**Kick-off: AC servo motor, 2.9 kW, for machine axes**

Our customer builds machine tools and gantries. It needs an AC servo motor that drives ballscrews and pinions directly and reports its absolute position. It will buy 6,000 a year. This is a middle to premium product: accuracy and life come before price, but the customer compares quotes.

**Rating.** 18.6 N m continuous at 1500 rpm, 45.1 N m peak, 3000 rpm at most. The customer's amplifier gives three-phase 200 V, 23.8 A continuous and 56 A peak. For smooth slow feeds, cogging must stay under 2 % of rated torque. All axes are horizontal, so no holding brake is needed.

**Position.** 17 bits a turn, absolute, over a serial line on 5 V. Turns are counted with the power off, on the machine's 3.6 V battery.

**Fixed interfaces**
- Flange 180 mm square; spigot 114.3 mm +0/-0.025, 3.2 mm high; four M12 bolts on a 200 mm circle, with washers on the motor's side.
- Plain shaft 35 mm +0.01/0, 76 mm usable, its tip 79 mm from the face. Spigot true to the shaft within 0.04 mm.
- Receptacles MS3102A22-22P for power and MS3102A20-29P for signals, both on one side.

**Loads.** 1470 N across the shaft at its tip, together with 490 N along it either way. Bearings must last 12,000 hours at 1500 rpm under both.

**Room and mass.** At most 210 mm behind the mounting face and 155 mm from the axis on the connector side; elsewhere within the flange's square. At most 22 kg, so that one fitter can lift it.

**Environment.** Coolant spray and chips, 0 to 40 °C, IP67 except where the shaft passes. Insulation class F, no fan.

**Maker.** An electric motor builder. Assembly is bench work with fixtures, so pieces must not go together the wrong way round. Tooling has to pay back on this one size.

**Design reasoning**

**What the shaft and the amplifier ask for**

18.6 N m at 157 rad/s is 2.9 kW. The amplifier's 23.8 A means that the motor must give at least 18.6 / 23.8 = 0.78 N m/A when hot. The voltage limits the other end: the winding must stay below 200 V at 3000 rpm.

The 1470 N acts at the shaft's tip, 94.5 mm ahead of the front bearing's centre. With 118.5 mm between bearings, the front one carries 1470 × 213 / 118.5 = 2640 N and the rear one 1170 N.

**A stator wound tooth by tooth**

Two layouts compete. A one-piece stator with a distributed winding runs smoothly, but its coil heads cross each other. I estimate 30 mm of head at each end, where concentrated coils need 14 and 20 mm with their resin. That adds 26 mm to a motor of 190 mm and breaks the 210 mm limit.

So I take twelve teeth with one coil each and eight poles. A one-piece ring would leave only the 3 mm gaps between tooth tips for a winding needle. I split the ring into twelve segments and wind each in the open: 66 turns of 1.3 mm wire are 88 mm² of copper in a coil section of 136 mm², a fill of 65 %.

The stack is 75 mm long with a 95 mm bore. Rated torque then asks for 18.6 / (2π × 0.0475² × 0.075) = 17.5 kPa of shear in the gap, modest for an enclosed motor without a fan. Four coils of a phase lie in parallel at 5.95 A each. Hot, a coil has about 0.26 ohm, so the winding loses 12 × 5.95² × 0.26 = 110 W.

I expect 0.84 N m/A hot. That gives 0.84 / 3 × 314 × √3 = 152 V between phases at 3000 rpm, and about 167 V with cold, stronger magnets.

The laminations are stamped from 0.5 mm M400-50A with bonding varnish. Two identical moulded PBT halves snap round each tooth as its former. Three copper rings gather the phases and a fourth is the star point; each lies in its own groove of a moulded carrier. A stop in the groove stands in the gap between the ring's ends. Without it the star ring or ring V, turned back by 10 degrees, would leave a coil end over its gap. Epoxy fills both ends.

**Two rows of magnets against cogging**

Twelve teeth and eight poles cog 24 times a turn, every 15 degrees. One straight row would cog by an estimated 3 N m, far over the 0.37 N m allowed. I use two rows turned 7.5 degrees against each other, so their cogging opposes. An estimated 0.2 N m remains, at a cost of 3.4 % of torque (cos 15° electrical).

The poles on the rotor lamination stand 3.75 degrees off its key. Turning over the rear 75 sheets gives the skew from one die.

Sixteen neodymium loaves sit on the flats. At 3000 rpm each pulls outward with 0.042 kg × 0.043 m × 314² = 180 N, or 0.16 MPa on its bond. A 0.3 mm glass-fibre wrap backs up the glue and leaves an air gap of 0.7 mm.

**Getting heat and torque out through the housing**

The housing is a 120 mm length of extruded 6063. One profile gives the fins, the screw bosses and a flat for the connector, and its die is cheap at 6,000 a year. A casting would need draft and thicker fins. The shell's radius is 86 mm, because the spot faces for the mounting washers begin 87 mm from the axis.

The housing is shrunk over the stator with 0.27 mm of grip. At 100 °C aluminium outgrows steel by 11e-6 × 160 × 80 = 0.14 mm, so nominally half the grip remains, and 0.06 mm of the least, 0.20 mm. Heating to 150 °C opens the bore by about 0.48 mm, more than the largest grip of 0.30 mm. The grip pulls the ends out of round, so both registers and end faces keep 0.15 mm of stock and are turned after potting, true to the stator's bore.

Four M10 screws at each end hold flange and bracket. At 30 N m each clamps with about 15 kN; friction alone holds 4 × 15,000 × 0.15 × 0.0907 = 816 N m, against a peak of 45.1.

**A front end that keeps its fit when hot**

The flange is sand-cast iron, 18 mm thick. Aluminium would save mass, but over a 60 K rise its 85 mm seat would open by 0.056 mm round the bearing and let the shaft wander. Face, spigot and bearing seat are turned in one chucking.

The front bearing is a 6209. With the axial load and the rear spring's largest push (490 + 225 N), its equivalent load is about 2.8 kN. A rating of 31.5 kN gives (31.5 / 2.8)³ × 10⁶ / 90,000 = 15,800 hours. A 6208 reaches about 12,500, with only 4 % in hand. A shaft collar and a snap ring hold the inner ring; the flange's shoulder and a screwed keeper hold the outer one.

The shaft is C45. At its 35 mm shoulder the tip load bends it by 1470 × 76 = 112 N m, or 27 MPa before the fillet's notch effect. Even a factor of 3 makes 81 MPa, against C45's fatigue strength of about 250 MPa.

The rear 6206 slides, so that heat cannot jam the pair. It runs in a steel sleeve pressed into the die-cast bracket and ground afterwards, and a wave washer pushes it forward with about 175 N.

**Reading the angle past a loose bearing**

A glass disc turns between two infrared lamps and a round board. The rear bearing has at least 0.010 mm of play. On tracks of 19 mm radius that is 0.010 / 19 rad, or eleven counts of 131,072, for a single read head. Two opposite heads cancel it in their mean.

A die-cast base sets the board's height on three posts and its position on two dowels. A ring magnet on the hub counts turns on the battery.

**Keeping coolant out, and leading wires through**

O-rings lie at both housing registers and under the encoder cover. The die-cast pedestal and both receptacles sit on flat gaskets, and the receptacle screws seal under their heads. Metal stops set the squeeze of the pedestal's two gaskets.

Three leads of 3.5 mm² leave the resin through a tight grommet under the pedestal. Earth leads go to both housing and pedestal, because gaskets and paint leave no sure contact between them. The signal harness is soldered to its receptacle first and plugs into the board.

**Order of assembly, and service**

1. Wind the segments, close and bond the ring, solder the link rings.
2. Shrink on the housing, pot, turn the registers, paint.
3. Build the rotor, fit it to the flange with keeper and snap ring, and guide it into the stator.
4. Add the rear bracket on its clocking pin, then the pedestal and encoder.

Unevenly spaced screws let the encoder base and the cover fit one way only. Four screws open the cover for encoder service. The keeper comes out from the front.

Fixtures refuse what shape alone lets pass:

- Rotor sheets are stacked on a keyed arbor and baked before they go on the shaft. Rods of 8.5 mm enter the 9 mm holes of the front 75 from the base and of the rear 75 from the lid. A sheet turned wrongly has its holes 33 × 0.131 = 4.3 mm aside and stops them.
- Magnets come in two sorts, eight with the north pole at the crown and eight with the south. A Hall probe reads all sixteen before their glue sets.
- A blade between two tooth tips holds the stator on its mandrel. A fork on the mandrel takes the three lead posts, and so sets the link carrier, until the rings are soldered. A tongue in the lead opening then guides the hot housing on in line with the posts.
- A dummy plug on a fixed arm holds each receptacle by its key while the screws are tightened.
- The microscope under which the code disc is centred has its focus fixed at the level of the chrome. On a disc laid upside down the chrome is on the far face of the 1 mm glass, and its tracks blur.

**Check against the brief**

- Rated torque: 0.84 × 23.8 = 20 N m, so the current suffices. Holding it isn't shown: winding temperature at 40 °C has to be calculated and tested.
- Peak torque: about 45.4 N m estimated at 56 A after saturation. The margin is thin: a field calculation must confirm it, or the stack must grow; to be tested.
- 3000 rpm on 200 V: met without load, 167 V; the torque left at that speed is to be tested.
- Cogging: about 1 % estimated; to be tested.
- Position, 17 bits and turn count: provided for, but the board's receivers, turn counter and serial driver have yet to enter the model; accuracy to be tested. The light receivers are special chips, a supply risk that needs a second source.
- Flange, bolts, shaft and receptacles: met as drawn, with spigot 114.3 +0/-0.025 mm, bolt circle 200 mm and shaft 35 +0.01/0 mm. Run-out of 0.04 mm: missed at worst. The seat's 0.025 mm to the spigot and up to 0.037 mm of play round the bearing make 0.062 mm. Both tolerances must be tightened, and the result is to be measured.
- Bearing life: met, about 15,800 hours at 1500 rpm against 12,000, and (19.5 / 1.17)³ × 10⁶ / 90,000 = 51,000 at the rear; steady running at 3000 rpm halves it.
- Length behind the face: met, 190.5 of 210 mm. Connector side: met, 139.6 of 155 mm with its cap. Other sides: met, within 180 mm.
- Mass: met, about 18 of 22 kg.
- IP67: to be tested. At the shaft only a 0.4 mm gap and the bearing's own seal keep coolant out.
- Class F: wire and resin are bought to it; the PBT formers and the complete winding are to be tested. Common PBT is rated for only 130 to 140 °C, so a 155 °C grade must be chosen.
- One-way assembly: met for rear bracket, encoder cover, base and board, and for the link rings in their carrier. Missed by shape for the receptacles, whose square flanges fit in four positions, for the link carrier, which turns freely on the teeth, for the stator, which enters its round bore at any angle, for the magnets, whose shape does not show their polarity, for the code disc, which can also be glued on upside down, and for the rotor sheets, which also stack turned over. Resin, glue or a press fit makes a mistake final in all but the receptacles, so the fixtures described above set all six and refuse a piece that lies wrong. They have to be built, and tried with wrong pieces, before release. The encoder lamps also fit with their leads swapped: their seats need a notch for the can's tab.
- Volume: the processes suit 6,000 a year. Tooling payback and price: not costed; due before tools are ordered.

design.py (build123d, millimetres) builds the pieces and their assembly, and ends with product, the parts list, where each made piece names the folder of its shop programs. Its other words: bodies: what moves as one, the first standing still; joins: how the copies of a body hold; joints: a tree, each at 0 in the pose drawn; cables: drawn only; order: each copy with the way it comes from, and how far; show: about six seconds of the product at work; stands: false if it is held, hung or bolted down; mounted: what a wall, door or bench holds; in_place: wound, tied or threaded where it sits; carries: the load of its use; yearly: how many are made in a year; spec: the ratings, loads, sizes and flows of such a product; drives: what moves each axis; tools: tool points with their payload; tolerances: datums, sizes and fits that matter, by piece. Part 1 of 3:

FILE: design.py
"""Motor coordinates: z runs along the shaft from the mounting face to the rear, +y is the connector side.
Turned outlines are lists of (radius, z)."""

import math

from build123d import *


# ---- Mounting face: 180 mm servo flange, spigot 114.3, four M12 bolts on a 200 mm circle
FLANGE = 180
FLANGE_CORNER = 30
FLANGE_T = 18
FLANGE_CHAMFER, FLANGE_BLEND = 1, 1.2
SPIGOT_R, SPIGOT_H = 114.3 / 2, 3.2
MOUNT_R, MOUNT_D = 100, 13.5
SPOT_D, SPOT_DEPTH = 26, 1.5  # for ISO 7089 washers
FACE_RECESS = (60, 78, 2)  # inner radius, outer radius, depth
FLANGE_POCKET = (53, 76, 8)  # hub radius, rim radius, z of the floor
FLANGE_RELIEF = 1  # the fins stand clear of the flange
SAND_STOCK, SAND_DRAFT, SAND_BLEND, EDGE_DRAFT, SAND_PARTING = 2, 1.5, 2, 1.1, 4
DIE_STOCK, DIE_DRAFT, DIE_BLEND = 0.5, 2, 0.8

# ---- Housing: one extruded section that repeats every quarter turn
HOUSING_Z, HOUSING_L = 20.5, 120
BRACKET_Z = HOUSING_Z + HOUSING_L
SHELL_R = 86
FIN_TIP, FIN_T, FIN_ROOT = 89, 2, 1.5
FIN_PLACES = (0, 6.5, 13.5, 21, 28.5, 36.5, 44.5)
SIDE_HALF, EDGE_FIN_T = 54, 3  # half the width of a finned side; its last fin
LAND = 88  # the grooved band over each screw boss, and the flat under the pedestal
BOSS_FROM, FLAT_HALF = FIN_PLACES[5], FIN_PLACES[4]
GROOVE_PITCH, GROOVE_DEPTH = 1.5, 0.4
TIE_AT, TIE_D, TIE_L, TIE_THREAD, TIE_CLEAR = (78.5, 45.5), 10, 30, 24, 11
TIE_SINK_D, TIE_SINK = 17.5, 12
LOCK_WASHER_T = 1  # pressed flat
REGISTER_R, REGISTER_L = 80.5, 6  # flange and bracket centre in the housing
REGISTER_STOCK = 0.15  # stays on the registers and end faces until the stator is in, whose grip draws them out of round
SLIP, SNUG = 0.02, 0.005  # a spigot's radius is this much under its register's; snug where it carries a bearing or the encoder
PIN_D, PIN_L, PIN_OUT, PIN_AT = 4, 10, 2.5, (25, 81.5)  # the pin that clocks the rear bracket
LEAD_IN = 0.5
SEAL_CORD, SEAL_DEPTH, SEAL_WIDTH, SEAL_FROM = 2, 1.5, 2.65, 1.7  # radial O-ring grooves
LEAD_SLOT, LEAD_SLOT_R, LEAD_Z = (18, 7), 3, 128.5
GROMMET_LIP, GROMMET_L = 1.2, 7.8

# ---- Stator: 12 wound segments in star, four coils of a phase in parallel
SEGMENTS = 12
SHEET, SHEETS = 0.5, 150  # a sheet more or less brings each stack to its length within 0.25
STACK_Z, STACK_L = 38, SHEET * SHEETS
STACK_END = STACK_Z + STACK_L
STACK_MID = STACK_Z + STACK_L / 2
STATOR_R, BORE_R, YOKE_X = 80, 47.5, 71
STATOR_TURN = 42.5  # puts a gap between coil ends under the lead opening
# The free ring of segments measures 160.18 within 0.03 and the housing's bore 159.91 H7: they grip by 0.20 to 0.30 cold, and by 0.07 or more,
# good for 600 N m, with the housing at 100 C. The ring is drawn squeezed to 160, so the fit shows partly in the bore and partly in its joints
RING_FREE_D, SHRINK_FIT = 160.18, 0.27
HOUSING_BORE_R = (RING_FREE_D - SHRINK_FIT) / 2
JOINT_SQUEEZE = (RING_FREE_D - 2 * STATOR_R) * math.pi / SEGMENTS / 2  # at each end of a segment's yoke
STOP_R, STOP_Z = 79.2, STACK_Z - 0.2  # the step in the housing on which the stack stops
TONGUE_AT, TONGUE_R, TONGUE_PLAY = 76.75, 1.2, 0.02  # tongue and groove in the yoke's joints
TOOTH_HALF, TOOTH_ROOT_X, TIP_T, TIP_ANGLE = 7.5, 50, 1.2, 13.2
CHEEK_T, LINER_T, END_WALL, INSULATOR_PLAY, STACK_PLAY = 1.3, 0.85, 1.8, 0.05, 0.3
COIL_X = (51.5, YOKE_X - CHEEK_T)
COIL_BUILD = (5, 9.9)
CHEEK_HALF = (13, 18.2)
CHEEK_PAST = (8, 12.6)
SPLIT_Y, PLASTIC_DRAFT, SHUT_OFF = 4, 0.52, 3
HOOK_X, HOOK_T, HOOK_L, HOOK_SLIT, BARB = 60.5, 1.1, 10.5, 1.6, 0.6
SOCKET_FLOOR, SOCKET_PAD = 0.75, 8
SPOOL_Y = TOOTH_HALF + INSULATOR_PLAY + LINER_T
SPOOL_Z = STACK_L / 2 + STACK_PLAY + END_WALL
TAB, TAB_Z = (1.5, 3), STACK_L / 2 + 5  # length and width of the tab that lines up the halves of an insulator
WIRE_D, TURNS, WIRE_NOTCH = 1.3, 66, 4  # 0.84 N m/A when hot; 167 V between phases at 3000 rpm
CARRIER_Z, CARRIER_FLOOR, CARRIER_WALL, CARRIER_PILOT, CARRIER_PLAY = STACK_END + 11.3, 1.2, 1.4, 1.5, 0.15
LINK_D, LINK_ARC, LINK_GROOVE, LINK_PLAY = 2, 345, 2.2, 0.5
LINK_R = {name: 52.5 + (LINK_GROOVE + CARRIER_WALL) * k for k, name in enumerate(("star", "W", "V", "U"))}
LINK_Z = CARRIER_Z + CARRIER_FLOOR + LINK_D / 2
LINK_TURN = dict(star=-88, U=84, V=100, W=92)  # where each ring begins
LINK_POST, LINK_BEND = 5.5, 2  # a phase ring's end stands up as the post for its lead
CARRIER_TOP = LINK_Z + LINK_D / 2 + WIRE_D
LAP_ANGLE = 7  # each coil end is soldered along its ring over this angle
STAR_END_Y = 1
LEAD_D, LEAD_X = 3.6, dict(U=5.5, V=-5.5, W=0)
FRONT_POTTING, REAR_POTTING = 14, 20

# ---- Rotor: eight poles in two rows of magnets on a laminated core
POLES = 8
SKEW = 7.5  # between the rows, half a period of cogging: 0.2 N m of it is left from peak to peak
CORE_R, CORE_FLAT, CORE_SEAT_R = 44, 40.5, 25
CORE_HOLE_D, CORE_HOLE_R = 9, 33
MAGNET_W, MAGNET_L, MAGNET_R, CROWN_R, WRAP_T = 31, 37, 46.5, 36, 0.3
ROW_GAP = 0.1
KEY_W, KEY_DEPTH = 6, 3
RING_R, RING_T = 45, 6
PRESS = 0.04  # core and balance rings, on the radius

# ---- Shaft and bearings
SHAFT_R, SHAFT_OUT, SHAFT_USABLE = 17.5, 79, 76
FRONT_BEARING, FRONT_BEARING_Z = (45, 85, 19), 6  # 6209
REAR_BEARING, REAR_BEARING_Z = (30, 62, 16), 126  # 6206
JOURNAL_FIT = 0.005  # k5, on the radius
COLLAR_R, REAR_SHOULDER_R, NECK_R, STUB_R = 27.5, 18.5, 12, 5
STUB_Z, STUB_END, STUB_FIT = 150, 160, 0.003  # g5
CLIP_GROOVE_R, CLIP_GROOVE_W, CLIP_T = 21.25, 1.85, 1.75  # DIN 471 for 45
CLIP_Z = FRONT_BEARING_Z - CLIP_T - 0.04  # the groove's loaded wall, held within 0.03 to the collar
CENTRE_D, STUB_CENTRE_D = 8, 5  # 60 degree centres
LIP_R, LIP_T = 38, 3
KEEPER_R, KEEPER_Z, KEEPER_T, KEEPER_GAP = 52.3, -2, 6, 0.3  # 1 behind the shaft's shoulder
KEEPER_SCREW_R, KEEPER_BORE_R, SEAL_SEAT_R = 47, 22.9, 31
SLEEVE_R, SLEEVE_KNURL = 34, 5
WAVES, WAVE_STRIP, WAVE_FREE, WAVE_GAP = 3, 0.8, 4.2, 2  # the wave washer, with its free and fitted heights

# ---- Rear bracket: z from the housing's rear end
PLATE_T, PLATE_RELIEF, PAD_T = 5, 0.6, 8
WEB_T = 3.5
PAD, PAD_CORNER = (21, 21.5), 4  # the ears under the tie screws
PLATE_BLEND, PAD_BLEND = 0.8, 2
HUB_R, RIM_R = 39, 76
HUB_END = REAR_BEARING_Z - BRACKET_Z
SLEEVE_L = REAR_BEARING[2] + WAVE_GAP
COVER_SEAT, ENCODER_SEAT = 6, 8.5

# ---- Encoder cover: z from its seat
COVER_Z = BRACKET_Z + COVER_SEAT
COVER_R, COVER_L, COVER_WALL, COVER_DRAFT = 41.5, 43, 2.5, 1.3
COVER_REGISTER_R, COVER_REGISTER_L, COVER_PLAY = 38, 4.5, 0.15
COVER_CORD, COVER_GROOVE_W, COVER_GROOVE_DEPTH = 1.5, 2, 1.15  # the O-ring under the cover
COVER_FOOT_R, COVER_FOOT_T, COVER_SCREW_R, LUG_R = 45, 4.5, 52, 5.5
COVER_ANGLES = (45, 135, 230, 310)  # uneven, so that the cover fits one way
RIB_END, RIB_T, RIB_PITCH, RIB_TIP, RIB_DRAFT = 44, 1.5, 8.75, 48.5, 0.75
SLANT_RIB_TIP = 45
SLANT_RIB_ANGLES = (32, 40.5, 49.5, 58)
BLOCK_W, BLOCK_Y = 41.5, 63
BLOCK_ROOM = (37, 59)  # width and height at the seat

# ---- Receptacles to MIL-DTL-5015: flange, hole spacing, thread, rear shell, opening and gasket under it
POWER = dict(flange=41.3, holes=31.75, thread=34.9, shell=31.7, opening=33, gasket=42.3)  # MS3102A22-22P
SIGNAL = dict(flange=38.1, holes=29.4, thread=31.75, shell=28.6, opening=31, gasket=41)  # MS3102A20-29P
POWER_Z, SIGNAL_Z = 115, 170
SOCKET_FLANGE_T, SOCKET_HOLE_D, BARREL_L, SHELL_L, CUP_L = 3.2, 3.2, 19.8, 8, 5
GASKET_T, GASKET_GAP = 1, 0.8  # 50 Shore A, free and squeezed
POWER_PIN, POWER_TURN = 5.5, 90  # the turn of its key from the rear, which brings contact D to the earth leads
CAP_WALL, CAP_TOP, CAP_L, CAP_EDGE = 1, 1.5, 20.5, 3
RUBBER_GRIP = 0.022
PEDESTAL_W, PEDESTAL_FRONT, PEDESTAL_REAR = 52, 35, 24
PEDESTAL_H, PEDESTAL_SKIRT, PEDESTAL_TOP, PEDESTAL_WALL = 25.5, 8, 42, 2.5
COLUMN_D, COLUMN_CORE = 8.6, 18
FOOT_STOP_INSET, DECK_STOP_D, STOP_PLAY = 3.4, 36, 0.2  # metal stops inside the pedestal's gaskets set their squeeze and bear the screws
PEDESTAL_Y = LAND + GASKET_GAP
POWER_Y = PEDESTAL_Y + PEDESTAL_H + GASKET_GAP
SIGNAL_Y = BLOCK_Y + GASKET_GAP
EARTH_Z, EARTH_X, EARTH_TURN = 88.5, 15, 45  # the housing's earth lug
BOND_X, BOND_H, BOND_TURN = -8, 5.5, 120  # the pedestal's, under a boss in its front slope
LUG_T, LUG_L, LUG_RISE = 0.8, 11.5, 2.7
RATING_PLATE, RATING_PLATE_Z = (44, 32, 0.46), 54

# ---- Encoder
BASE_Z = BRACKET_Z + ENCODER_SEAT
BASE_R, BASE_T, BASE_BORE_R, BASE_SCREW_R = 32.5, 3, 14.5, 20
BASE_ANGLES = (45, 135, 270)  # uneven, so that the base fits one way
POST_R, POST_D, POST_H, POST_ANGLE = 28, 6.5, 14.8, 90
DOWEL_D, DOWEL_L, DOWEL_OUT, DOWEL_ANGLE, DOWEL_POST_D, DOWEL_PLAY, DOWEL_SLOT = 2.5, 8, 2.5, 60, 5, 0.05, 3.5  # two dowels set the board's read heads over the tracks
SHROUD = (24.3, 26.3, 12)  # inner radius, outer radius, height
DOWEL_SEAT, DOWEL_DRILL, DOWEL_DEPTH = DOWEL_D - 0.02, DOWEL_D - 0.2, DOWEL_L - DOWEL_OUT
TRACK_R = 19
HEADS = (-1, 1)  # two read heads face each other: their mean is free of the disc's run-out and the bearing's play
LAMP_D, LAMP_RIM_D, LAMP_H = 4.7, 5.4, 6  # TO-46; its can sits on the earthed base
LAMP_TRENCH, LAMP_SEAT, LAMP_BOSS_H = 1.5, 4.5, 4
DISC_R, DISC_BORE_R, DISC_T, DISC_Z = 23, 7, 1, STUB_END + 1
DISC_PLAY = 0.15  # room to centre the disc by its tracks
HUB_SCREW_L, LOW_HEAD_H, LOW_HEAD_KEY = 12, 2.8, 2.5  # DIN 7984 M4
HUB_SINK_D, HUB_SCREW_Z = 7.4, STUB_END + 2
HUB_NOSE_R, HUB_TOP = 4.5, HUB_SCREW_Z + LOW_HEAD_H  # all that turns ends below the board's top, on which the harness may lie
TURN_MAGNET_T = 2.5
TURN_MAGNET_Z = HUB_TOP - TURN_MAGNET_T
BOARD_R, BOARD_BORE_R, BOARD_T = 32, 8, 1.6
BOARD_Z = BASE_Z + POST_H
HEADER_Y, HEADER_PINS, HEADER_PITCH = -19, 7, 2
LAMP_PADS = {side: ((side * POST_R, -side * 1.27), (side * POST_R, side * 1.27)) for side in HEADS}

# ---- Small screws
CLEAR = {3: 3.4, 4: 4.5}
PITCH = {3: 0.5, 4: 0.7, 10: 1.5}
THREAD = dict(pedestal=6.3, earth=6.4, keeper=12, cover=9, post=7.5, stub=12)  # tapped depths


def polar(radius, angle):
    return radius * math.cos(math.radians(angle)), radius * math.sin(math.radians(angle))


def circle_of(radius, count, start=0):
    return [polar(radius, start + 360 * k / count) for k in range(count)]


def square_of(spacing):
    return [(x * spacing / 2, y * spacing / 2) for x, y in ((1, 1), (-1, 1), (-1, -1), (1, -1))]


def lean(height, angle):
    return height * math.tan(math.radians(angle))


TIES = [polar(math.hypot(*TIE_AT), math.degrees(math.atan2(TIE_AT[1], TIE_AT[0])) + 90 * k) for k in range(4)]
MOUNTS = circle_of(MOUNT_R, 4, 45)
KEEPER_SCREWS = circle_of(KEEPER_SCREW_R, 4, 45)
COVER_SCREWS = [polar(COVER_SCREW_R, angle) for angle in COVER_ANGLES]
BASE_SCREWS = [polar(BASE_SCREW_R, angle) for angle in BASE_ANGLES]
POSTS = circle_of(POST_R, 3, POST_ANGLE)
DOWELS = circle_of(POST_R, 2, DOWEL_ANGLE)
QUARTERS = [Rot(0, 0, 90 * k) for k in range(4)]


def half_section(*points):
    """A closed outline of (radius, z), ready to revolve about z; a third number rounds that corner."""
    with BuildSketch(Plane.XZ) as section:
        with BuildLine():
            Polyline(*[point[:2] for point in points], close=True)
        make_face()
        for radius, z, blend in (point for point in points if len(point) == 3):
            fillet(section.vertices().sort_by_distance((radius, z))[0], blend)
    return section.sketch


def tapped_hole(d, depth):
    """A blind tapped hole, from z = 0 down: the thread, and the core hole beyond it."""
    core, deep = (d - PITCH[d]) / 2, depth + 2 * PITCH[d]
    with BuildPart() as hole:
        revolve(half_section((0, 0), (d / 2, 0), (d / 2, -depth), (core, -depth), (core, -deep), (0, -deep - lean(core, 20))), Axis.Z)
    return hole.part


def seal_groove(radius, z):
    """The O-ring groove in a spigot, from z upward."""
    return half_section((radius - SEAL_DEPTH, z), (radius + 1, z), (radius + 1, z + SEAL_WIDTH), (radius - SEAL_DEPTH, z + SEAL_WIDTH))


def body_outline(reach, seat=False):
    """The outline round the housing's fins; as a seat, only its shell and four screw bosses."""
    start = BOSS_FROM - 4 if seat else -SIDE_HALF
    with BuildSketch() as outline:
        Circle(SHELL_R - 0.5 * seat)
        with Locations(*QUARTERS), Locations((reach, SIDE_HALF - 0.3 * seat)):
            Rectangle(40, SIDE_HALF - start, align=Align.MAX)
        fillet(outline.vertices(), 1.5)
    return outline.sketch


# ======== Housing


def housing_section():
    """The extruded section without its bore: shell, fins, screw bosses, the flat and the fine grooves."""
    with BuildSketch() as section:
        Circle(SHELL_R)
        fins = [(side * y, FIN_T) for y in FIN_PLACES for side in (1, -1) if y or side > 0]
        fins += [(side * (SIDE_HALF - EDGE_FIN_T / 2), EDGE_FIN_T) for side in (1, -1)]
        for k, quarter in enumerate(QUARTERS):
            for y, t in fins:
                if k != 1 or abs(y) >= FLAT_HALF:
                    with Locations(quarter * Pos(FIN_TIP - 15, y)):
                        SlotOverall(30, t)
            with Locations(quarter * Pos(LAND, BOSS_FROM)):
                Rectangle(30, SIDE_HALF - EDGE_FIN_T / 2 - BOSS_FROM, align=(Align.MAX, Align.MIN))
        with Locations((0, LAND)):
            Rectangle(2 * FLAT_HALF, 20, align=(Align.CENTER, Align.MAX))
        fillet([v for v in section.vertices() if abs(math.hypot(v.X, v.Y) - SHELL_R) < 0.001], FIN_ROOT)
        grooves = [Pos(FIN_TIP - 2.5 - GROOVE_PITCH * k, side * SIDE_HALF) for k in range(12) for side in (1, -1)]
        grooves += [Pos(LAND, rib + 2.5 + GROOVE_PITCH * k) for rib in FIN_PLACES[-2:] for k in range(3)]
        grooves += [Rot(0, 0, 45 + k) * Pos(SHELL_R, 0) for k in range(-4, 5)]
        with Locations(*QUARTERS), Locations(*grooves):
            RegularPolygon(GROOVE_DEPTH, 4, mode=Mode.SUBTRACT)
    return section.sketch


HOUSING_MOUTH = [(REGISTER_R + 0.6, 0), (REGISTER_R, 1.2), (REGISTER_R, REGISTER_L + 0.5), (HOUSING_BORE_R, REGISTER_L + 2)]
HOUSING_STOP = [(STOP_R, REGISTER_L + 1.8), (STOP_R, STOP_Z - HOUSING_Z - 0.8), (HOUSING_BORE_R, STOP_Z - HOUSING_Z)]
ON_FLAT = Plane((0, LAND, -HOUSING_Z), x_dir=(-1, 0, 0), z_dir=(0, 1, 0))  # y of this plane is the motor's z


def make_housing():
    with BuildPart() as housing:
        extrude(housing_section(), HOUSING_L)
        far_mouth = [(r, HOUSING_L - z) for r, z in reversed(HOUSING_MOUTH)]
        revolve(half_section((0, 0), *HOUSING_MOUTH[:-1], *HOUSING_STOP, *far_mouth, (0, HOUSING_L)), Axis.Z, mode=Mode.SUBTRACT)
        with Locations(*TIES):
            Hole((TIE_D - PITCH[TIE_D]) / 2)
            with Locations((0, 0, TIE_THREAD / 2), (0, 0, HOUSING_L - TIE_THREAD / 2)):
                Cylinder(TIE_D / 2, TIE_THREAD, mode=Mode.SUBTRACT)
        with BuildSketch(ON_FLAT), Locations((0, LEAD_Z)):
            RectangleRounded(*LEAD_SLOT, LEAD_SLOT_R)
        extrude(amount=-12, mode=Mode.SUBTRACT)
        with Locations(ON_FLAT):
            with Locations((0, POWER_Z)), Locations(*square_of(POWER["holes"])):
                add(tapped_hole(3, THREAD["pedestal"]), mode=Mode.SUBTRACT)
            with Locations((-EARTH_X, EARTH_Z)):
                add(tapped_hole(4, THREAD["earth"]), mode=Mode.SUBTRACT)
        with Locations((*PIN_AT, HOUSING_L)):
            Hole(PIN_D / 2, PIN_L - PIN_OUT)
    return housing.part


# ======== Front flange and bearing keeper

KEEPER_FLOOR = KEEPER_Z + KEEPER_T + KEEPER_GAP
FRONT_SEAT_R, FRONT_SHOULDER_Z = FRONT_BEARING[1] / 2, FRONT_BEARING_Z + FRONT_BEARING[2]
FLANGE_HUB_END, FLANGE_RIM_END = FRONT_SHOULDER_Z + LIP_T, HOUSING_Z + REGISTER_L
FLANGE_FACE = [(SPIGOT_R - LEAD_IN, -SPIGOT_H), (SPIGOT_R, LEAD_IN - SPIGOT_H), (SPIGOT_R, 0), (120, 0)]
FLANGE_BORE = [(KEEPER_R + 0.4, -SPIGOT_H), (KEEPER_R + 0.4, KEEPER_FLOOR), (FRONT_SEAT_R + LEAD_IN, KEEPER_FLOOR),
               (FRONT_SEAT_R, KEEPER_FLOOR + LEAD_IN), (FRONT_SEAT_R, FRONT_SHOULDER_Z), (LIP_R, FRONT_SHOULDER_Z), (LIP_R, FLANGE_HUB_END)]
FLANGE_BACK = [(REGISTER_R - SNUG - LEAD_IN, FLANGE_RIM_END), (REGISTER_R - SNUG, FLANGE_RIM_END - LEAD_IN), (REGISTER_R - SNUG, HOUSING_Z), (120, HOUSING_Z)]


def flange_casting():
    """Grey iron, with stock on the faces that are turned."""
    stock, (hub, rim, floor), (recess_in, recess_out, recess) = SAND_STOCK, FLANGE_POCKET, FACE_RECESS
    with BuildPart() as casting:
        with BuildSketch(Plane.XY.offset(-stock)):
            Rectangle(FLANGE + 20, FLANGE + 20)
        extrude(amount=FLANGE_T + stock)
        extrude(Pos(0, 0, FLANGE_T) * body_outline(FLANGE / 2 + 5), HOUSING_Z - FLANGE_RELIEF - FLANGE_T, taper=SAND_DRAFT)
        extrude(Pos(0, 0, HOUSING_Z - FLANGE_RELIEF) * body_outline(FLANGE / 2 + 4, seat=True), FLANGE_RELIEF + stock, taper=SAND_DRAFT)
        with BuildPart(mode=Mode.INTERSECT):
            with BuildSketch(Plane.XY.offset(SAND_PARTING)) as edge:
                RectangleRounded(FLANGE, FLANGE, FLANGE_CORNER)
            extrude(amount=HOUSING_Z, taper=EDGE_DRAFT)
            extrude(edge.sketch, HOUSING_Z, dir=(0, 0, -1), taper=EDGE_DRAFT)
        backs = casting.edges().filter_by_position(Axis.Z, FLANGE_T - 0.01, FLANGE_T + 0.01)
        fillet([e for e in backs if math.hypot(e.center().X, e.center().Y) > MOUNT_R], FLANGE_BLEND)
        revolve(half_section((0, 0), (SPIGOT_R + stock + 0.2, 0), (SPIGOT_R + stock, -SPIGOT_H - stock), (0, -SPIGOT_H - stock)), Axis.Z)
        revolve(half_section((0, HOUSING_Z), (REGISTER_R + stock + 0.3, HOUSING_Z), (REGISTER_R + stock, FLANGE_RIM_END + stock),
                             (hub + 5, FLANGE_RIM_END + stock), (hub + 5, FLANGE_HUB_END + stock), (0, FLANGE_HUB_END + stock)), Axis.Z)
        revolve(half_section((recess_in - 0.3, -stock - 0.5), (recess_in + 0.3, recess, SAND_BLEND), (recess_out - 0.3, recess, SAND_BLEND), (recess_out + 0.4, -stock - 0.5)),
                Axis.Z, mode=Mode.SUBTRACT)
        with BuildPart(mode=Mode.SUBTRACT):
            top = FLANGE_HUB_END + stock + 1
            revolve(half_section((hub, top), (hub + 0.8, floor, 2 * SAND_BLEND), (rim - 0.8, floor, 2 * SAND_BLEND), (rim, top)), Axis.Z)
            with BuildSketch(Plane.XY.offset(floor - 1)), PolarLocations((hub + rim) / 2, 8):
                Rectangle(rim - hub + 6, 5.5)
            extrude(amount=FLANGE_T - floor + 1, taper=3, mode=Mode.SUBTRACT)
        mouth = KEEPER_R - stock
        revolve(half_section((0, -SPIGOT_H - stock), (mouth + 0.3, -SPIGOT_H - stock), (mouth, KEEPER_FLOOR - stock, SAND_BLEND), (LIP_R - stock, KEEPER_FLOOR - stock),
                             (LIP_R - stock - 0.8, SAND_PARTING), (LIP_R - stock, FLANGE_HUB_END + stock), (0, FLANGE_HUB_END + stock)), Axis.Z, mode=Mode.SUBTRACT)
    return casting.part


def make_front_flange():
    with BuildPart() as flange:
        add(flange_casting())
        revolve(half_section((0, -10), (120, -10), *reversed(FLANGE_FACE), *FLANGE_BORE, (FLANGE_POCKET[0] + 10, FLANGE_HUB_END), (FLANGE_POCKET[0] + 10, FLANGE_RIM_END),
                             *FLANGE_BACK, (120, 40), (0, 40)), Axis.Z, mode=Mode.SUBTRACT)
        revolve(seal_groove(REGISTER_R, HOUSING_Z + SEAL_FROM), Axis.Z, mode=Mode.SUBTRACT)
        face = flange.faces().filter_by_position(Axis.Z, -0.01, 0.01).sort_by(SortBy.AREA)[-1]
        chamfer(face.outer_wire().edges(), FLANGE_CHAMFER)
        with Locations(*MOUNTS):
            Hole(MOUNT_D / 2)
            with Locations((0, 0, FLANGE_T)):
                Cylinder(SPOT_D / 2, 2 * SPOT_DEPTH, mode=Mode.SUBTRACT)
        with Locations(*TIES), Locations(Rot(180, 0, 0)):
            CounterBoreHole(TIE_CLEAR / 2, TIE_SINK_D / 2, TIE_SINK)
        with Locations(*KEEPER_SCREWS), Locations(Location((0, 0, KEEPER_FLOOR), (180, 0, 0))):
            add(tapped_hole(4, THREAD["keeper"]), mode=Mode.SUBTRACT)
    return flange.part


KEEPER_NOSE = FRONT_BEARING_Z - KEEPER_Z
KEEPER_WEB = KEEPER_NOSE - 3
KEEPER_SINK, KEEPER_POCKET = 4, 3
KEEPER_BACK = [(FRONT_SEAT_R - SLIP - LEAD_IN, KEEPER_NOSE), (FRONT_SEAT_R - SLIP, KEEPER_NOSE - LEAD_IN), (FRONT_SEAT_R - SLIP, KEEPER_T), (KEEPER_R + 1, KEEPER_T)]


def keeper_casting():
    """z from its front face."""
    back, nose = KEEPER_T + DIE_STOCK, KEEPER_NOSE + DIE_STOCK
    with BuildPart() as casting:
        revolve(half_section((SEAL_SEAT_R + 0.3, 0), (KEEPER_R - lean(back, DIE_DRAFT), 0), (KEEPER_R, back), (FRONT_SEAT_R + DIE_STOCK + 0.1, back, DIE_BLEND),
                             (FRONT_SEAT_R + DIE_STOCK, nose), (LIP_R + 0.8, nose), (LIP_R, KEEPER_WEB, DIE_BLEND), (KEEPER_BORE_R - DIE_STOCK - 0.2, KEEPER_WEB),
                             (KEEPER_BORE_R - DIE_STOCK, KEEPER_POCKET), (SEAL_SEAT_R, KEEPER_POCKET, DIE_BLEND)), Axis.Z)
        with BuildSketch() as pockets:
            Circle(KEEPER_R - 3)
            Circle(SEAL_SEAT_R + 4, mode=Mode.SUBTRACT)
            with PolarLocations(KEEPER_SCREW_R, 4, 45):
                Rectangle(30, 12, mode=Mode.SUBTRACT)
            with PolarLocations(KEEPER_SCREW_R, 4):
                Rectangle(30, 4, mode=Mode.SUBTRACT)
            fillet(pockets.vertices(), 2)
        extrude(amount=KEEPER_POCKET, dir=(0, 0, 1), taper=6, mode=Mode.SUBTRACT)
        floors = casting.faces().filter_by_position(Axis.Z, KEEPER_POCKET - 0.01, KEEPER_POCKET + 0.01).filter_by(lambda face: not face.inner_wires())
        fillet(floors.filter_by(GeomType.PLANE).edges(), DIE_BLEND)
        with BuildPart(mode=Mode.PRIVATE) as hole:
            revolve(half_section((0, 0), (3.95, 0), (3.7, KEEPER_SINK), (CLEAR[4] / 2 + 0.2, KEEPER_SINK), (CLEAR[4] / 2, back), (0, back)), Axis.Z)
        with Locations(*KEEPER_SCREWS):
            add(hole.part, mode=Mode.SUBTRACT)
    return casting.part


def make_bearing_keeper():
    with BuildPart() as keeper:
        add(keeper_casting())
        revolve(half_section((0, KEEPER_NOSE), *KEEPER_BACK, (KEEPER_R + 1, 15), (0, 15)), Axis.Z, mode=Mode.SUBTRACT)
        Hole(KEEPER_BORE_R)
    return keeper.part


# ======== Rear bracket

SLEEVE_FLOOR = HUB_END + SLEEVE_L
COVER_SPIGOT_END = COVER_SEAT + COVER_REGISTER_L
BRACKET_FRONT = [(REGISTER_R - SNUG - LEAD_IN, -REGISTER_L), (REGISTER_R - SNUG, LEAD_IN - REGISTER_L), (REGISTER_R - SNUG, 0), (108, 0)]
BRACKET_BORE = [(SLEEVE_R + LEAD_IN, HUB_END), (SLEEVE_R, HUB_END + LEAD_IN), (SLEEVE_R, SLEEVE_FLOOR), (NECK_R + 0.5, SLEEVE_FLOOR), (NECK_R + 0.5, ENCODER_SEAT)]
BRACKET_RECESS = [(BASE_R + LEAD_IN, COVER_SPIGOT_END), (BASE_R, COVER_SPIGOT_END - LEAD_IN), (BASE_R, ENCODER_SEAT), (NECK_R, ENCODER_SEAT)]
COVER_SPIGOT_R = COVER_REGISTER_R - COVER_PLAY
BRACKET_BACK = [(COVER_SPIGOT_R - LEAD_IN, COVER_SPIGOT_END), (COVER_SPIGOT_R, COVER_SPIGOT_END - LEAD_IN), (COVER_SPIGOT_R, COVER_SEAT), (70, COVER_SEAT)]


def cover_foot(grow=0, top=BLOCK_Y):
    """The outline on which the encoder cover stands: a ring, four lugs and the block."""
    with BuildSketch() as foot:
        Circle(COVER_FOOT_R + grow)
        with Locations(*[Rot(0, 0, angle) * Pos(COVER_SCREW_R - 5, 0) for angle in COVER_ANGLES]):
            SlotCenterToCenter(10, 2 * (LUG_R + grow))
        Rectangle(BLOCK_W + 2 * grow + 1.5, top + grow, align=(Align.CENTER, Align.MIN))
        fillet([v for v in foot.vertices() if math.hypot(v.X, v.Y) < COVER_FOOT_R + grow + 0.01], 2)
    return foot.sketch


def cover_seal_line(grow=0):
    """The line of the cover's O-ring: along the middle of its foot, and round the bay under the receptacle."""
    radius, land = (COVER_REGISTER_R + COVER_FOOT_R) / 2 + grow, (BLOCK_W - BLOCK_ROOM[0]) / 2 - 1 + grow
    with BuildSketch() as line:
        Circle(radius)
        RectangleRounded(BLOCK_ROOM[0] + 2 * land, BLOCK_ROOM[1] + land + 0.5, 3 + grow, align=(Align.CENTER, Align.MIN))
        fillet([v for v in line.vertices() if abs(math.hypot(v.X, v.Y) - radius) < 0.01 and v.Y > 1], 3.5 - grow)
    return line.sketch


def bracket_casting():
    stock = DIE_STOCK
    with BuildPart() as casting:
        extrude(Pos(0, 0, PLATE_RELIEF) * body_outline(FIN_TIP), PLATE_T - PLATE_RELIEF, taper=3)
        fillet(casting.edges().group_by(Axis.Z)[-1], PLATE_BLEND)
        extrude(Pos(0, 0, PLATE_RELIEF) * body_outline(FIN_TIP - 0.2, seat=True), PLATE_RELIEF + stock, dir=(0, 0, -1), taper=3)
        with BuildSketch(Plane.XY.offset(PLATE_RELIEF)) as ears, Locations(*QUARTERS), Locations((FIN_TIP + 0.1, BOSS_FROM - 1)):
            RectangleRounded(*PAD, PAD_CORNER, align=(Align.MAX, Align.MIN))
        extrude(amount=PAD_T - PLATE_RELIEF, taper=3)
        fillet(casting.edges().group_by(Axis.Z)[-1], PLATE_BLEND)
        with BuildPart(mode=Mode.PRIVATE) as blend:
            with BuildSketch(Plane.XY.offset(PLATE_T - PLATE_BLEND)), Locations((FIN_TIP - 0.4, BOSS_FROM - 1 - PAD_BLEND)):
                RectangleRounded(PAD[0] + PAD_BLEND - 0.5, PAD[1] - 2, PAD_CORNER + 0.5, align=(Align.MAX, Align.MIN))
            extrude(amount=PAD_BLEND + PLATE_BLEND, taper=45)
        with Locations(*QUARTERS):
            add(blend.part)
        extrude(ears.sketch, PLATE_RELIEF + stock, dir=(0, 0, -1), taper=3)
        extrude(Pos(0, 0, PLATE_T) * cover_foot(0.5), COVER_SEAT + stock - PLATE_T, taper=5)
        # Spigot, bearing hub and the cover's spigot
        revolve(half_section((REGISTER_R + stock + 0.3, 0), (REGISTER_R + stock, -REGISTER_L - stock), (0, -REGISTER_L - stock), (0, 0)), Axis.Z)
        revolve(half_section((0, HUB_END - stock), (HUB_R - 0.6, HUB_END - stock), (HUB_R, PLATE_T), (COVER_REGISTER_R + stock + 0.3, PLATE_T),
                             (COVER_REGISTER_R + stock, COVER_SPIGOT_END + stock), (0, COVER_SPIGOT_END + stock)), Axis.Z)
        revolve(half_section((RIM_R + 0.6, HUB_END - stock), (RIM_R - 0.4, PLATE_T - WEB_T, 2), (HUB_R - 0.1, PLATE_T - WEB_T, 2), (HUB_R - 0.8, HUB_END - stock)), Axis.Z, mode=Mode.SUBTRACT)
        # Ribs, and bosses for the cover's screws
        with BuildSketch(Plane.XY.offset(PLATE_T - 3)), Locations(*[Rot(0, 0, angle) * Pos((HUB_R + RIM_R) / 2, 0) for angle in (0, 90, 180, 270, *COVER_ANGLES)]):
            Rectangle(RIM_R - HUB_R + 4, 3.4)
        extrude(amount=-7, taper=4)
        with Locations(*COVER_SCREWS), Locations((0, 0, -2.25)):
            Cone(3.7, 4.2, 8.5)
        # The slot for the housing's pin
        with BuildSketch(Plane.XY.offset(PIN_OUT + 0.5)), Locations(PIN_AT):
            SlotOverall(PIN_D + 1.6, PIN_D + 0.3, rotation=math.degrees(math.atan2(PIN_AT[1], PIN_AT[0])))
        extrude(amount=-(PIN_OUT + 1 + stock), taper=-4, mode=Mode.SUBTRACT)
        revolve(half_section((0, HUB_END - stock), (SLEEVE_R - stock + 0.2, HUB_END - stock), (SLEEVE_R - stock - 0.6, SLEEVE_FLOOR - stock, DIE_BLEND), (NECK_R - 0.6, SLEEVE_FLOOR - stock),
                             (NECK_R, ENCODER_SEAT + stock), (BASE_R - stock - 0.3, ENCODER_SEAT + stock, DIE_BLEND), (BASE_R - stock, COVER_SPIGOT_END + stock),
                             (0, COVER_SPIGOT_END + stock)), Axis.Z, mode=Mode.SUBTRACT)
        with BuildPart(mode=Mode.PRIVATE) as hole:
            revolve(half_section((0, -stock), (TIE_CLEAR / 2 - 0.5, -stock), (TIE_CLEAR / 2 - 0.7, PLATE_RELIEF), (TIE_CLEAR / 2 - 0.2, PAD_T), (0, PAD_T)), Axis.Z)
        with Locations(*TIES):
            add(hole.part, mode=Mode.SUBTRACT)
    return casting.part


def make_rear_bracket():
    with BuildPart() as bracket:
        add(bracket_casting())
        revolve(half_section((0, -20), (108, -20), *reversed(BRACKET_FRONT), (RIM_R - 2, -REGISTER_L), (RIM_R - 2, HUB_END), *BRACKET_BORE,
                             *reversed(BRACKET_RECESS[:-1]), *BRACKET_BACK, (70, 20), (0, 20)), Axis.Z, mode=Mode.SUBTRACT)
        revolve(seal_groove(REGISTER_R, -SEAL_FROM - SEAL_WIDTH), Axis.Z, mode=Mode.SUBTRACT)
        with BuildSketch(Plane.XY.offset(COVER_SEAT)):
            add(cover_seal_line(COVER_GROOVE_W / 2))
            add(cover_seal_line(-COVER_GROOVE_W / 2), mode=Mode.SUBTRACT)
        extrude(amount=-COVER_GROOVE_DEPTH, mode=Mode.SUBTRACT)
        with Locations(*TIES):
            Hole(TIE_CLEAR / 2)
        with Locations(*COVER_SCREWS), Locations((0, 0, COVER_SEAT)):
            add(tapped_hole(4, THREAD["cover"]), mode=Mode.SUBTRACT)
        with Locations(*BASE_SCREWS):
            Hole(1.5)
    return bracket.part


SLEEVE_OUT_R, SLEEVE_IN_R = SLEEVE_R + PRESS, REAR_BEARING[1] / 2 + 0.005


def make_bearing_sleeve():
    """A steel seat in which the rear bearing slides. Its bore is sized last, ground after pressing in, to 62.010 - 62.023; a knurled band holds it when the bracket is hot."""
    with BuildPart() as sleeve:
        Cylinder(SLEEVE_OUT_R, SLEEVE_L, align=(Align.CENTER, Align.CENTER, Align.MIN))
        Hole(SLEEVE_IN_R)
        chamfer(sleeve.edges().filter_by(GeomType.CIRCLE), LEAD_IN)
    return sleeve.part


# ======== Encoder cover and power pedestal

ON_BLOCK = Plane((0, BLOCK_Y, SIGNAL_Z - COVER_Z), x_dir=(-1, 0, 0), z_dir=(0, 1, 0))
COVER_BORE = [(COVER_REGISTER_R + LEAD_IN, 0), (COVER_REGISTER_R, LEAD_IN), (COVER_REGISTER_R, COVER_REGISTER_L + 0.3), (COVER_REGISTER_R - 1.2, COVER_REGISTER_L + 1.5)]


def cover_rib(tip):
    """A rib along +x that runs up the cover's side and over its rear edge."""
    foot, height = -DIE_STOCK, RIB_END + DIE_STOCK
    root = RIB_T / 2 + lean(height, RIB_DRAFT)
    with BuildPart() as rib:
        with BuildSketch(Plane.XZ) as side:
            Polygon((29, foot), (tip + lean(height, RIB_DRAFT), foot), (tip, RIB_END), (32, RIB_END), (29, COVER_L - 1), align=None)
            fillet(side.vertices().group_by(Axis.Y)[-1].sort_by(Axis.X)[-1], 2.5)
        extrude(amount=root + 1, both=True)
        with BuildSketch(Plane.YZ):
            Polygon((-root, foot), (root, foot), (RIB_T / 2, RIB_END), (-RIB_T / 2, RIB_END), align=None)
        extrude(amount=tip + 2, mode=Mode.INTERSECT)
        fillet([e for e in rib.edges() if e.center().X > 33 and e.center().Z > COVER_FOOT_T + 1 and abs(e.center().Y) > 0.5], 0.6)
    return rib.part


def cover_window(grow=0):
    """The mouth of the cover's room: round, with a bay under the receptacle."""
    with BuildSketch() as window:
        Circle(COVER_REGISTER_R + grow)
        RectangleRounded(BLOCK_ROOM[0] + 2 * grow, BLOCK_ROOM[1] + grow, 2, align=(Align.CENTER, Align.MIN))
        fillet([v for v in window.vertices() if abs(math.hypot(v.X, v.Y) - COVER_REGISTER_R - grow) < 0.01], 3)
    return window.sketch


def cover_room():
    """The room inside the cover, as cast."""
    with BuildPart() as room:
        extrude(Pos(0, 0, -DIE_STOCK) * cover_window(-DIE_STOCK), COVER_L - COVER_WALL + DIE_STOCK, taper=1.5)
        fillet(room.edges().group_by(Axis.Z)[-1], 0.8)
    return room.part


def cover_casting():
    stock, length = DIE_STOCK, COVER_L - COVER_FOOT_T
    with BuildPart() as casting:
        with Locations((0, 0, COVER_FOOT_T)):
            Cone(COVER_R, COVER_R - lean(length, COVER_DRAFT), length, align=(Align.CENTER, Align.CENTER, Align.MIN))
        fillet(casting.edges().sort_by(Axis.Z)[-1], 1.5)
        extrude(Pos(0, 0, -stock) * cover_foot(top=BLOCK_Y + 1.3), COVER_FOOT_T + stock, taper=2.5)
        with Locations(QUARTERS[0], QUARTERS[2], QUARTERS[3]), GridLocations(0, RIB_PITCH, 1, 5):
            add(cover_rib(RIB_TIP))
        with Locations(*[Rot(0, 0, 90 * k + a) for k in range(4) for a in SLANT_RIB_ANGLES if abs(90 * k + a - 90) > 35]):
            add(cover_rib(SLANT_RIB_TIP))
        with BuildPart() as block:
            with BuildSketch(Plane.XY.offset(COVER_FOOT_T)), Locations((0, BLOCK_Y + 1)):
                Rectangle(BLOCK_W, 36, align=(Align.CENTER, Align.MAX))
            extrude(amount=length, taper=0.9)
            fillet(block.edges().group_by(Axis.Z)[-1].filter_by(Axis.Y), 1.5)
        add(cover_room(), mode=Mode.SUBTRACT)
    return casting.part


def make_encoder_cover():
    with BuildPart() as cover:
        add(cover_casting())
        revolve(half_section((0, -2), (70, -2), (70, 0), *COVER_BORE, (0, COVER_BORE[-1][1])), Axis.Z, mode=Mode.SUBTRACT)
        with BuildSketch(ON_BLOCK):
            Rectangle(60, 60)
        extrude(amount=3, mode=Mode.SUBTRACT)
        with Locations(*COVER_SCREWS):
            Hole(CLEAR[4] / 2)
        with Locations(ON_BLOCK):
            Hole(SIGNAL["opening"] / 2, 7)
            with Locations(*square_of(SIGNAL["holes"])):
                Hole(1.5, 7)
    return cover.part


ON_BOND = Location((-BOND_X, EARTH_Z - POWER_Z, BOND_H), (180, 0, 0))


def pedestal_section(z, inset, top=False):
    """The pedestal's outline at a height; y points to the motor's rear."""
    width, front, rear = (PEDESTAL_TOP, PEDESTAL_TOP / 2, PEDESTAL_TOP / 2) if top else (PEDESTAL_W, PEDESTAL_FRONT, PEDESTAL_REAR)
    with BuildSketch(Plane.XY.offset(z)) as section, Locations((0, (rear - front) / 2)):
        RectangleRounded(width - 2 * inset, front + rear - 2 * inset, 2.5 if inset < 1 else 1.5)
    return section.sketch


def pedestal_columns(d):
    """The four screw columns, each tied to the walls beside it."""
    with BuildSketch() as columns:
        for x, y in square_of(POWER["holes"]):
            with Locations((x - math.copysign(d / 2, x), y - d / 2)):
                RectangleRounded(20, 20 if y > 0 else d, d / 2 - 0.3, align=(Align.MIN if x > 0 else Align.MAX, Align.MIN))
    return columns.sketch


def pedestal_casting():
    stock, wall, deck = DIE_STOCK, PEDESTAL_WALL, PEDESTAL_H - 3
    with BuildPart() as casting:
        loft([pedestal_section(-stock, 0), pedestal_section(PEDESTAL_SKIRT, 0.3), pedestal_section(PEDESTAL_H + stock, 0, top=True)], ruled=True)
        with Locations((0, 0, PEDESTAL_H + stock)):
            Cone(DECK_STOP_D / 2 + stock, DECK_STOP_D / 2 + stock - 0.1, GASKET_GAP, align=(Align.CENTER, Align.CENTER, Align.MIN))
        with BuildPart(mode=Mode.SUBTRACT):
            loft([pedestal_section(-stock, wall), pedestal_section(PEDESTAL_SKIRT - 1, wall + 0.5), pedestal_section(deck, wall - 0.3, top=True)], ruled=True)
            extrude(Pos(0, 0, deck) * pedestal_columns(COLUMN_D + 2 * lean(deck, DIE_DRAFT)), deck + stock, dir=(0, 0, -1), taper=DIE_DRAFT, mode=Mode.SUBTRACT)
            with Locations(ON_BOND):
                Cone(4.5, 4, deck - BOND_H, align=(Align.CENTER, Align.CENTER, Align.MAX), mode=Mode.SUBTRACT)
        with Locations(ON_BOND):
            Cone(1.2, 1.55, 7, align=(Align.CENTER, Align.CENTER, Align.MAX), mode=Mode.SUBTRACT)
        with BuildSketch(Plane.XY.offset(-stock)):
            add(pedestal_columns(COLUMN_D - 0.4))
            add(pedestal_section(0, FOOT_STOP_INSET - stock), mode=Mode.INTERSECT)
        extrude(amount=GASKET_GAP, dir=(0, 0, -1), taper=5)
        # The columns are cored from both ends; the rear ones widen into their corners
        for x, y in square_of(POWER["holes"]):
            foot, d = ((x * 1.09, y * 1.02), 6.8) if y > 0 else ((x, y), 5.4)
            with BuildSketch(Plane.XY.offset(-stock - GASKET_GAP)), Locations(foot):
                Circle(d / 2)
            with BuildSketch(Plane.XY.offset(COLUMN_CORE)), Locations((x, y)):
                Circle(CLEAR[3] / 2 + 0.1)
            loft(mode=Mode.SUBTRACT)
            with Locations((x, y, PEDESTAL_H + stock)):
                Cone(1.25, 1.6, 6.5, align=(Align.CENTER, Align.CENTER, Align.MAX), mode=Mode.SUBTRACT)
    return casting.part


def make_power_pedestal():
    with BuildPart() as pedestal:
        add(pedestal_casting())
        split(bisect_by=Plane.XY.offset(-GASKET_GAP))
        split(bisect_by=Plane.XY.offset(PEDESTAL_H + GASKET_GAP), keep=Keep.BOTTOM)
        # The gaskets' seats, round the stops
        with BuildSketch():
            Rectangle(2 * PEDESTAL_W, 2 * PEDESTAL_W)
            add(pedestal_section(0, FOOT_STOP_INSET), mode=Mode.SUBTRACT)
        extrude(amount=-GASKET_GAP, mode=Mode.SUBTRACT)
        with BuildSketch(Plane.XY.offset(PEDESTAL_H)):
            Circle(PEDESTAL_W)
            Circle(DECK_STOP_D / 2, mode=Mode.SUBTRACT)
        extrude(amount=GASKET_GAP, mode=Mode.SUBTRACT)
        with Locations((0, 0, PEDESTAL_H)):
            Hole(POWER["opening"] / 2, 4)
        with Locations(*square_of(POWER["holes"])):
            Hole(CLEAR[3] / 2)
        with Locations(ON_BOND):
            add(tapped_hole(4, THREAD["earth"]), mode=Mode.SUBTRACT)
    return pedestal.part


def make_pedestal_gasket():
    with BuildPart() as gasket:
        with BuildSketch():
            add(pedestal_section(0, 0))
            add(pedestal_section(0, FOOT_STOP_INSET - STOP_PLAY), mode=Mode.SUBTRACT)
        extrude(amount=GASKET_T)
    return gasket.part


def receptacle_gasket(size, opening):
    with BuildPart() as gasket:
        with BuildSketch():
            RectangleRounded(size["gasket"], size["gasket"], 2)
            Circle(opening / 2, mode=Mode.SUBTRACT)
            with Locations(*square_of(size["holes"])):
                Circle(CLEAR[3] / 2, mode=Mode.SUBTRACT)
        extrude(amount=GASKET_T)
    return gasket.part


def make_power_gasket():
    return receptacle_gasket(POWER, DECK_STOP_D + 2 * STOP_PLAY)


def make_signal_gasket():
    return receptacle_gasket(SIGNAL, SIGNAL["opening"])


def lead_slot(grow):
    return LEAD_SLOT[0] + 2 * grow, LEAD_SLOT[1] + 2 * grow, LEAD_SLOT_R + grow


def make_lead_grommet():
    """Plugs the housing's opening and grips the three phase leads, so that the resin stays in; z from the flat."""
    with BuildPart() as grommet:
        with BuildSketch():
            RectangleRounded(*lead_slot(RUBBER_GRIP * LEAD_SLOT[0] / 2))
        extrude(amount=-GROMMET_L, taper=1)
        chamfer(grommet.edges().group_by(Axis.Z)[0], 0.4)
        with BuildSketch():
            RectangleRounded(*lead_slot(GROMMET_LIP))
        extrude(amount=GROMMET_LIP)
        with BuildSketch(Plane.XY.offset(-GROMMET_L)), Locations(*[(x, 0) for x in LEAD_X.values()]):
            Circle(LEAD_D / 2 - 0.1)
        extrude(amount=GROMMET_L + GROMMET_LIP, taper=-1, mode=Mode.SUBTRACT)
    return grommet.part


def make_rating_plate():
    with BuildPart() as plate:
        with BuildSketch():
            RectangleRounded(*RATING_PLATE[:2], 2)
        extrude(amount=RATING_PLATE[2])
    return plate.part


# ======== Stator


def make_stator_lamination():
    """One tooth with its twelfth of the yoke, along +x from the motor's axis."""
    half = 180 / SEGMENTS + math.degrees(JOINT_SQUEEZE / STATOR_R)
    with BuildPart() as lamination:
        with BuildSketch():
            with BuildLine():
                Polyline(polar(STATOR_R, half), (YOKE_X, lean(YOKE_X, half)), (YOKE_X, TOOTH_HALF), (TOOTH_ROOT_X, TOOTH_HALF),
                         polar(BORE_R + TIP_T, TIP_ANGLE), polar(BORE_R, TIP_ANGLE))
                mirror(about=Plane.XZ)
                RadiusArc(polar(STATOR_R, half), polar(STATOR_R, -half), STATOR_R)
                RadiusArc(polar(BORE_R, TIP_ANGLE), polar(BORE_R, -TIP_ANGLE), BORE_R)
            make_face()
            with Locations(polar(TONGUE_AT, half)):
                Circle(TONGUE_R)
            with Locations(polar(TONGUE_AT, -half)):
                Circle(TONGUE_R + TONGUE_PLAY, mode=Mode.SUBTRACT)
        extrude(amount=SHEET, dir=(0, 0, 1))
    return lamination.part

def insulator_open_side(reach=60, slope=SHUT_OFF):
    """Where the tooth and the other half lie, seen along the tooth as (y, z)."""
    y, z = TOOTH_HALF + INSULATOR_PLAY, STACK_L / 2 + STACK_PLAY
    with BuildSketch(Plane.YZ) as side:
        Polygon((-reach, -reach), (-SPLIT_Y, -reach), (-SPLIT_Y, -z - lean(y + SPLIT_Y, slope)), (y, -z), (y, z), (SPLIT_Y, z + lean(y - SPLIT_Y, SHUT_OFF)), (SPLIT_Y, reach), (-reach, reach), align=None)
    return side.sketch


def make_insulator():
    """Half a coil former. Two alike, one turned over, snap round a tooth; z from the middle of the stack."""
    across = Plane((0, -SPLIT_Y, 0), x_dir=(1, 0, 0), z_dir=(0, 1, 0))
    with BuildPart() as insulator:
        with BuildSketch(across), Locations((sum(COIL_X) / 2, 0)):
            Rectangle(COIL_X[1] - COIL_X[0] + CHEEK_T, 2 * SPOOL_Z)
        extrude(amount=SPOOL_Y + SPLIT_Y, taper=PLASTIC_DRAFT)
        fillet(insulator.edges().group_by(Axis.Y)[-1].filter_by(Axis.X), 1.2)
        for x, half, past in zip((COIL_X[0] - CHEEK_T / 2, COIL_X[1] + CHEEK_T / 2), CHEEK_HALF, CHEEK_PAST):
            with BuildSketch(across), Locations((x, 0)):
                Rectangle(CHEEK_T, STACK_L + 2 * past)
            extrude(amount=half + SPLIT_Y, taper=PLASTIC_DRAFT)
        extrude(insulator_open_side(slope=PLASTIC_DRAFT), STATOR_R, mode=Mode.SUBTRACT)
        # The wide end's inner face leans as the mould's shut-off does, except under the socket
        for side in (1, -1):
            extrude(Pos(HOOK_X + side * SOCKET_PAD / 2, 0, 0) * insulator_open_side(), STATOR_R, dir=(side, 0, 0), mode=Mode.SUBTRACT)
        # The groove for the start of the wire
        with Locations(*[(YOKE_X, end * SPLIT_Y, end * (SPOOL_Z - 0.2 + 10)) for end in (1, -1)]):
            Box(2 * CHEEK_T + 1, WIRE_NOTCH, 20, mode=Mode.SUBTRACT)
        # The inner cheek's tab, and the notch for the other half's
        with Locations((COIL_X[0] - CHEEK_T / 2, SPLIT_Y, TAB_Z)):
            Box(CHEEK_T - 0.2, 2 * TAB[0], TAB[1])
        with Locations((COIL_X[0] - CHEEK_T / 2, -SPLIT_Y, -TAB_Z)):
            Box(2 * CHEEK_T, 2 * TAB[0] + 0.2, TAB[1] + 0.1, mode=Mode.SUBTRACT)
        # The forked hook on the narrow end, and its socket in the wide end, whose floor keeps the core covered
        tip, catch, half, depth = SPLIT_Y - HOOK_L, SPLIT_Y - HOOK_L + 2.2, HOOK_SLIT / 2 + HOOK_T, END_WALL - SOCKET_FLOOR
        with BuildSketch(Plane((HOOK_X, 0, SPOOL_Z - END_WALL + SOCKET_FLOOR + 0.05))):
            Polygon((HOOK_SLIT / 2, SPLIT_Y + 1), (HOOK_SLIT / 2, tip), (half - 0.3, tip), (half + BARB, catch - 0.4), (half + BARB, catch), (half, catch), (half, SPLIT_Y + 1), align=None)
            mirror(about=Plane.YZ)
        extrude(amount=depth - 0.15)
        with Locations((HOOK_X, 0, -SPOOL_Z)):
            Box(2 * half + 0.1, 2 * SPLIT_Y + 1, 2 * depth, mode=Mode.SUBTRACT)
            with Locations((0, -catch - 0.05, 0)):
                Box(2 * (half + BARB + 0.2), catch - tip + 0.3, 2 * depth, align=(Align.CENTER, Align.MIN, Align.CENTER), mode=Mode.SUBTRACT)
    return insulator.part


def coil_outside(grow=0):
    """The outside of a coil: more layers toward the yoke, where the slot is wider."""
    sections = []
    for x, build in zip(COIL_X, COIL_BUILD):
        with BuildSketch(Plane.YZ.offset(x)) as section:
            RectangleRounded(2 * (SPOOL_Y + build + grow), 2 * (SPOOL_Z + build + grow), build + grow)
        sections.append(section.sketch)
    return sections


def coil_end(link):
    """An enamelled end of a coil: it rises, crosses the carrier's walls, dips into its ring's groove and lies along the ring."""
    x, y, way = (COIL_X[1] - 2, STAR_END_Y, -1) if link == "star" else (COIL_X[1] + 0.4, SPLIT_Y, 1)
    over, lap = CARRIER_TOP + WIRE_D / 2 + 0.05 - STACK_MID, CARRIER_TOP - WIRE_D / 2 - STACK_MID
    reach, angle = math.sqrt(LINK_R[link] ** 2 - y ** 2), math.degrees(math.asin(y / LINK_R[link]))
    with BuildPart() as end:
        with BuildLine():
            FilletPolyline((x, y, SPOOL_Z + 1), (x, y, over), (reach, y, over), (reach, y, lap), radius=0.9)
        with BuildSketch(Plane.XY.offset(SPOOL_Z + 1)), Locations((x, y)):
            Circle(WIRE_D / 2 - 0.03)
        sweep()
        with BuildSketch(Plane.XZ.rotated((0, 0, angle + (way - 1) * LAP_ANGLE / 2 - way))), Locations((LINK_R[link], lap)):
            Circle(WIRE_D / 2)
        revolve(axis=Axis.Z, revolution_arc=LAP_ANGLE)
    return end.part


def make_coil(phase):
    """The turns as one body, with the two ends that reach the star ring and the phase ring."""
    with BuildPart() as coil:
        loft(coil_outside(), ruled=True)
        with BuildSketch(Plane.YZ):
            RectangleRounded(2 * SPOOL_Y, 2 * SPOOL_Z, 1)
        extrude(amount=STATOR_R, mode=Mode.SUBTRACT)
        add([coil_end("star"), coil_end(phase)])
    return coil.part


CARRIER_IN, CARRIER_OUT = (LINK_R[link] + side * (LINK_GROOVE / 2 + CARRIER_WALL) for link, side in (("star", -1), ("U", 1)))


def make_link_carrier():
    """Holds each ring in a groove of its own. It stands on the insulators' inner cheeks, and its pilot centres it between them; z from its underside."""
    wall, top, seat = CARRIER_WALL, CARRIER_TOP - CARRIER_Z, STACK_END + CHEEK_PAST[0] - CARRIER_Z
    pilot, tip, draft = COIL_X[0] - CHEEK_T - CARRIER_PLAY, seat - CARRIER_PILOT, lean(top, 1)
    grooves = [(radius + side * (LINK_GROOVE / 2 + draft * (z == top)), z) for radius in LINK_R.values()
               for side, z in ((-1, top), (-1, CARRIER_FLOOR), (1, CARRIER_FLOOR), (1, top))]
    with BuildPart() as carrier:
        revolve(half_section((pilot - wall, tip), (pilot - 0.4, tip), (pilot, tip + 0.5), (pilot, seat), (CARRIER_IN + wall - draft, seat), (CARRIER_IN + wall, 0, 0.4),
                             (CARRIER_OUT, 0), (CARRIER_OUT - draft, top), *reversed(grooves), (CARRIER_IN + draft, top), (CARRIER_IN - draft, seat + wall, 0.4),
                             (pilot - wall - draft, seat + wall)), Axis.Z)
        # A stop in each groove stands in the gap between its ring's ends, clear of the post, and keeps the ring from turning
        with BuildSketch(Plane.XY.offset(CARRIER_FLOOR - 0.5)):
            for link, radius in LINK_R.items():
                post = LINK_BEND + LINK_D / 2
                gap = math.radians(360 - LINK_ARC) * radius - post
                with Locations(Rot(0, 0, LINK_TURN[link] - math.degrees((post + gap / 2) / radius)) * Pos(radius, 0)):
                    Rectangle(LINK_GROOVE + 1, gap - 2 * LINK_PLAY)
        extrude(amount=LINK_D + 0.5, taper=1)
    return carrier.part


def link_ring(link):
    """Bare copper wire, which the carrier's walls and the resin insulate: three rings gather the phases, the fourth is the star point."""
    radius = LINK_R[link]
    with BuildPart() as ring:
        with BuildSketch(Plane.XZ) as section, Locations((radius, 0)):
            Circle(LINK_D / 2)
        revolve(axis=Axis.Z, revolution_arc=LINK_ARC)
        if link != "star":
            with BuildLine(Plane.YZ.offset(radius)):
                JernArc((0, 0), (-1, 0), LINK_BEND, -90)
                Line((-LINK_BEND, LINK_BEND), (-LINK_BEND, LINK_POST))
            sweep(section.sketch)
    return ring.part


def make_star_ring():
    return link_ring("star")


def make_link_ring_u():
    return link_ring("U")


def make_link_ring_v():
    return link_ring("V")


def make_link_ring_w():
    return link_ring("W")


def lead_way(phase):
    """A phase lead's stations and headings, from its ring's post over the carrier's walls to the grommet."""
    x, y = polar(LINK_R[phase], LINK_TURN[phase] - math.degrees(LINK_BEND / LINK_R[phase]))
    z = CARRIER_TOP + LEAD_D / 2 + 0.1
    return [((x, y + LINK_D / 2, z), (0, 1, 0)), ((x, CARRIER_OUT, z), (0, 1, 0)), ((LEAD_X[phase], LAND - GROMMET_L, LEAD_Z), (0, 1, 0))]


def tooth_room():
    """What a wound tooth takes of the resin's room."""
    with BuildPart() as tooth:
        loft(coil_outside(0.1), ruled=True)
        for x, half, past in zip((COIL_X[0] - CHEEK_T / 2, COIL_X[1] + CHEEK_T / 2), CHEEK_HALF, CHEEK_PAST):
            with Locations((x, 0, 0)):
                Box(CHEEK_T + 0.1, 2 * half + 0.1, STACK_L + 2 * past + 0.1)
    return tooth.part
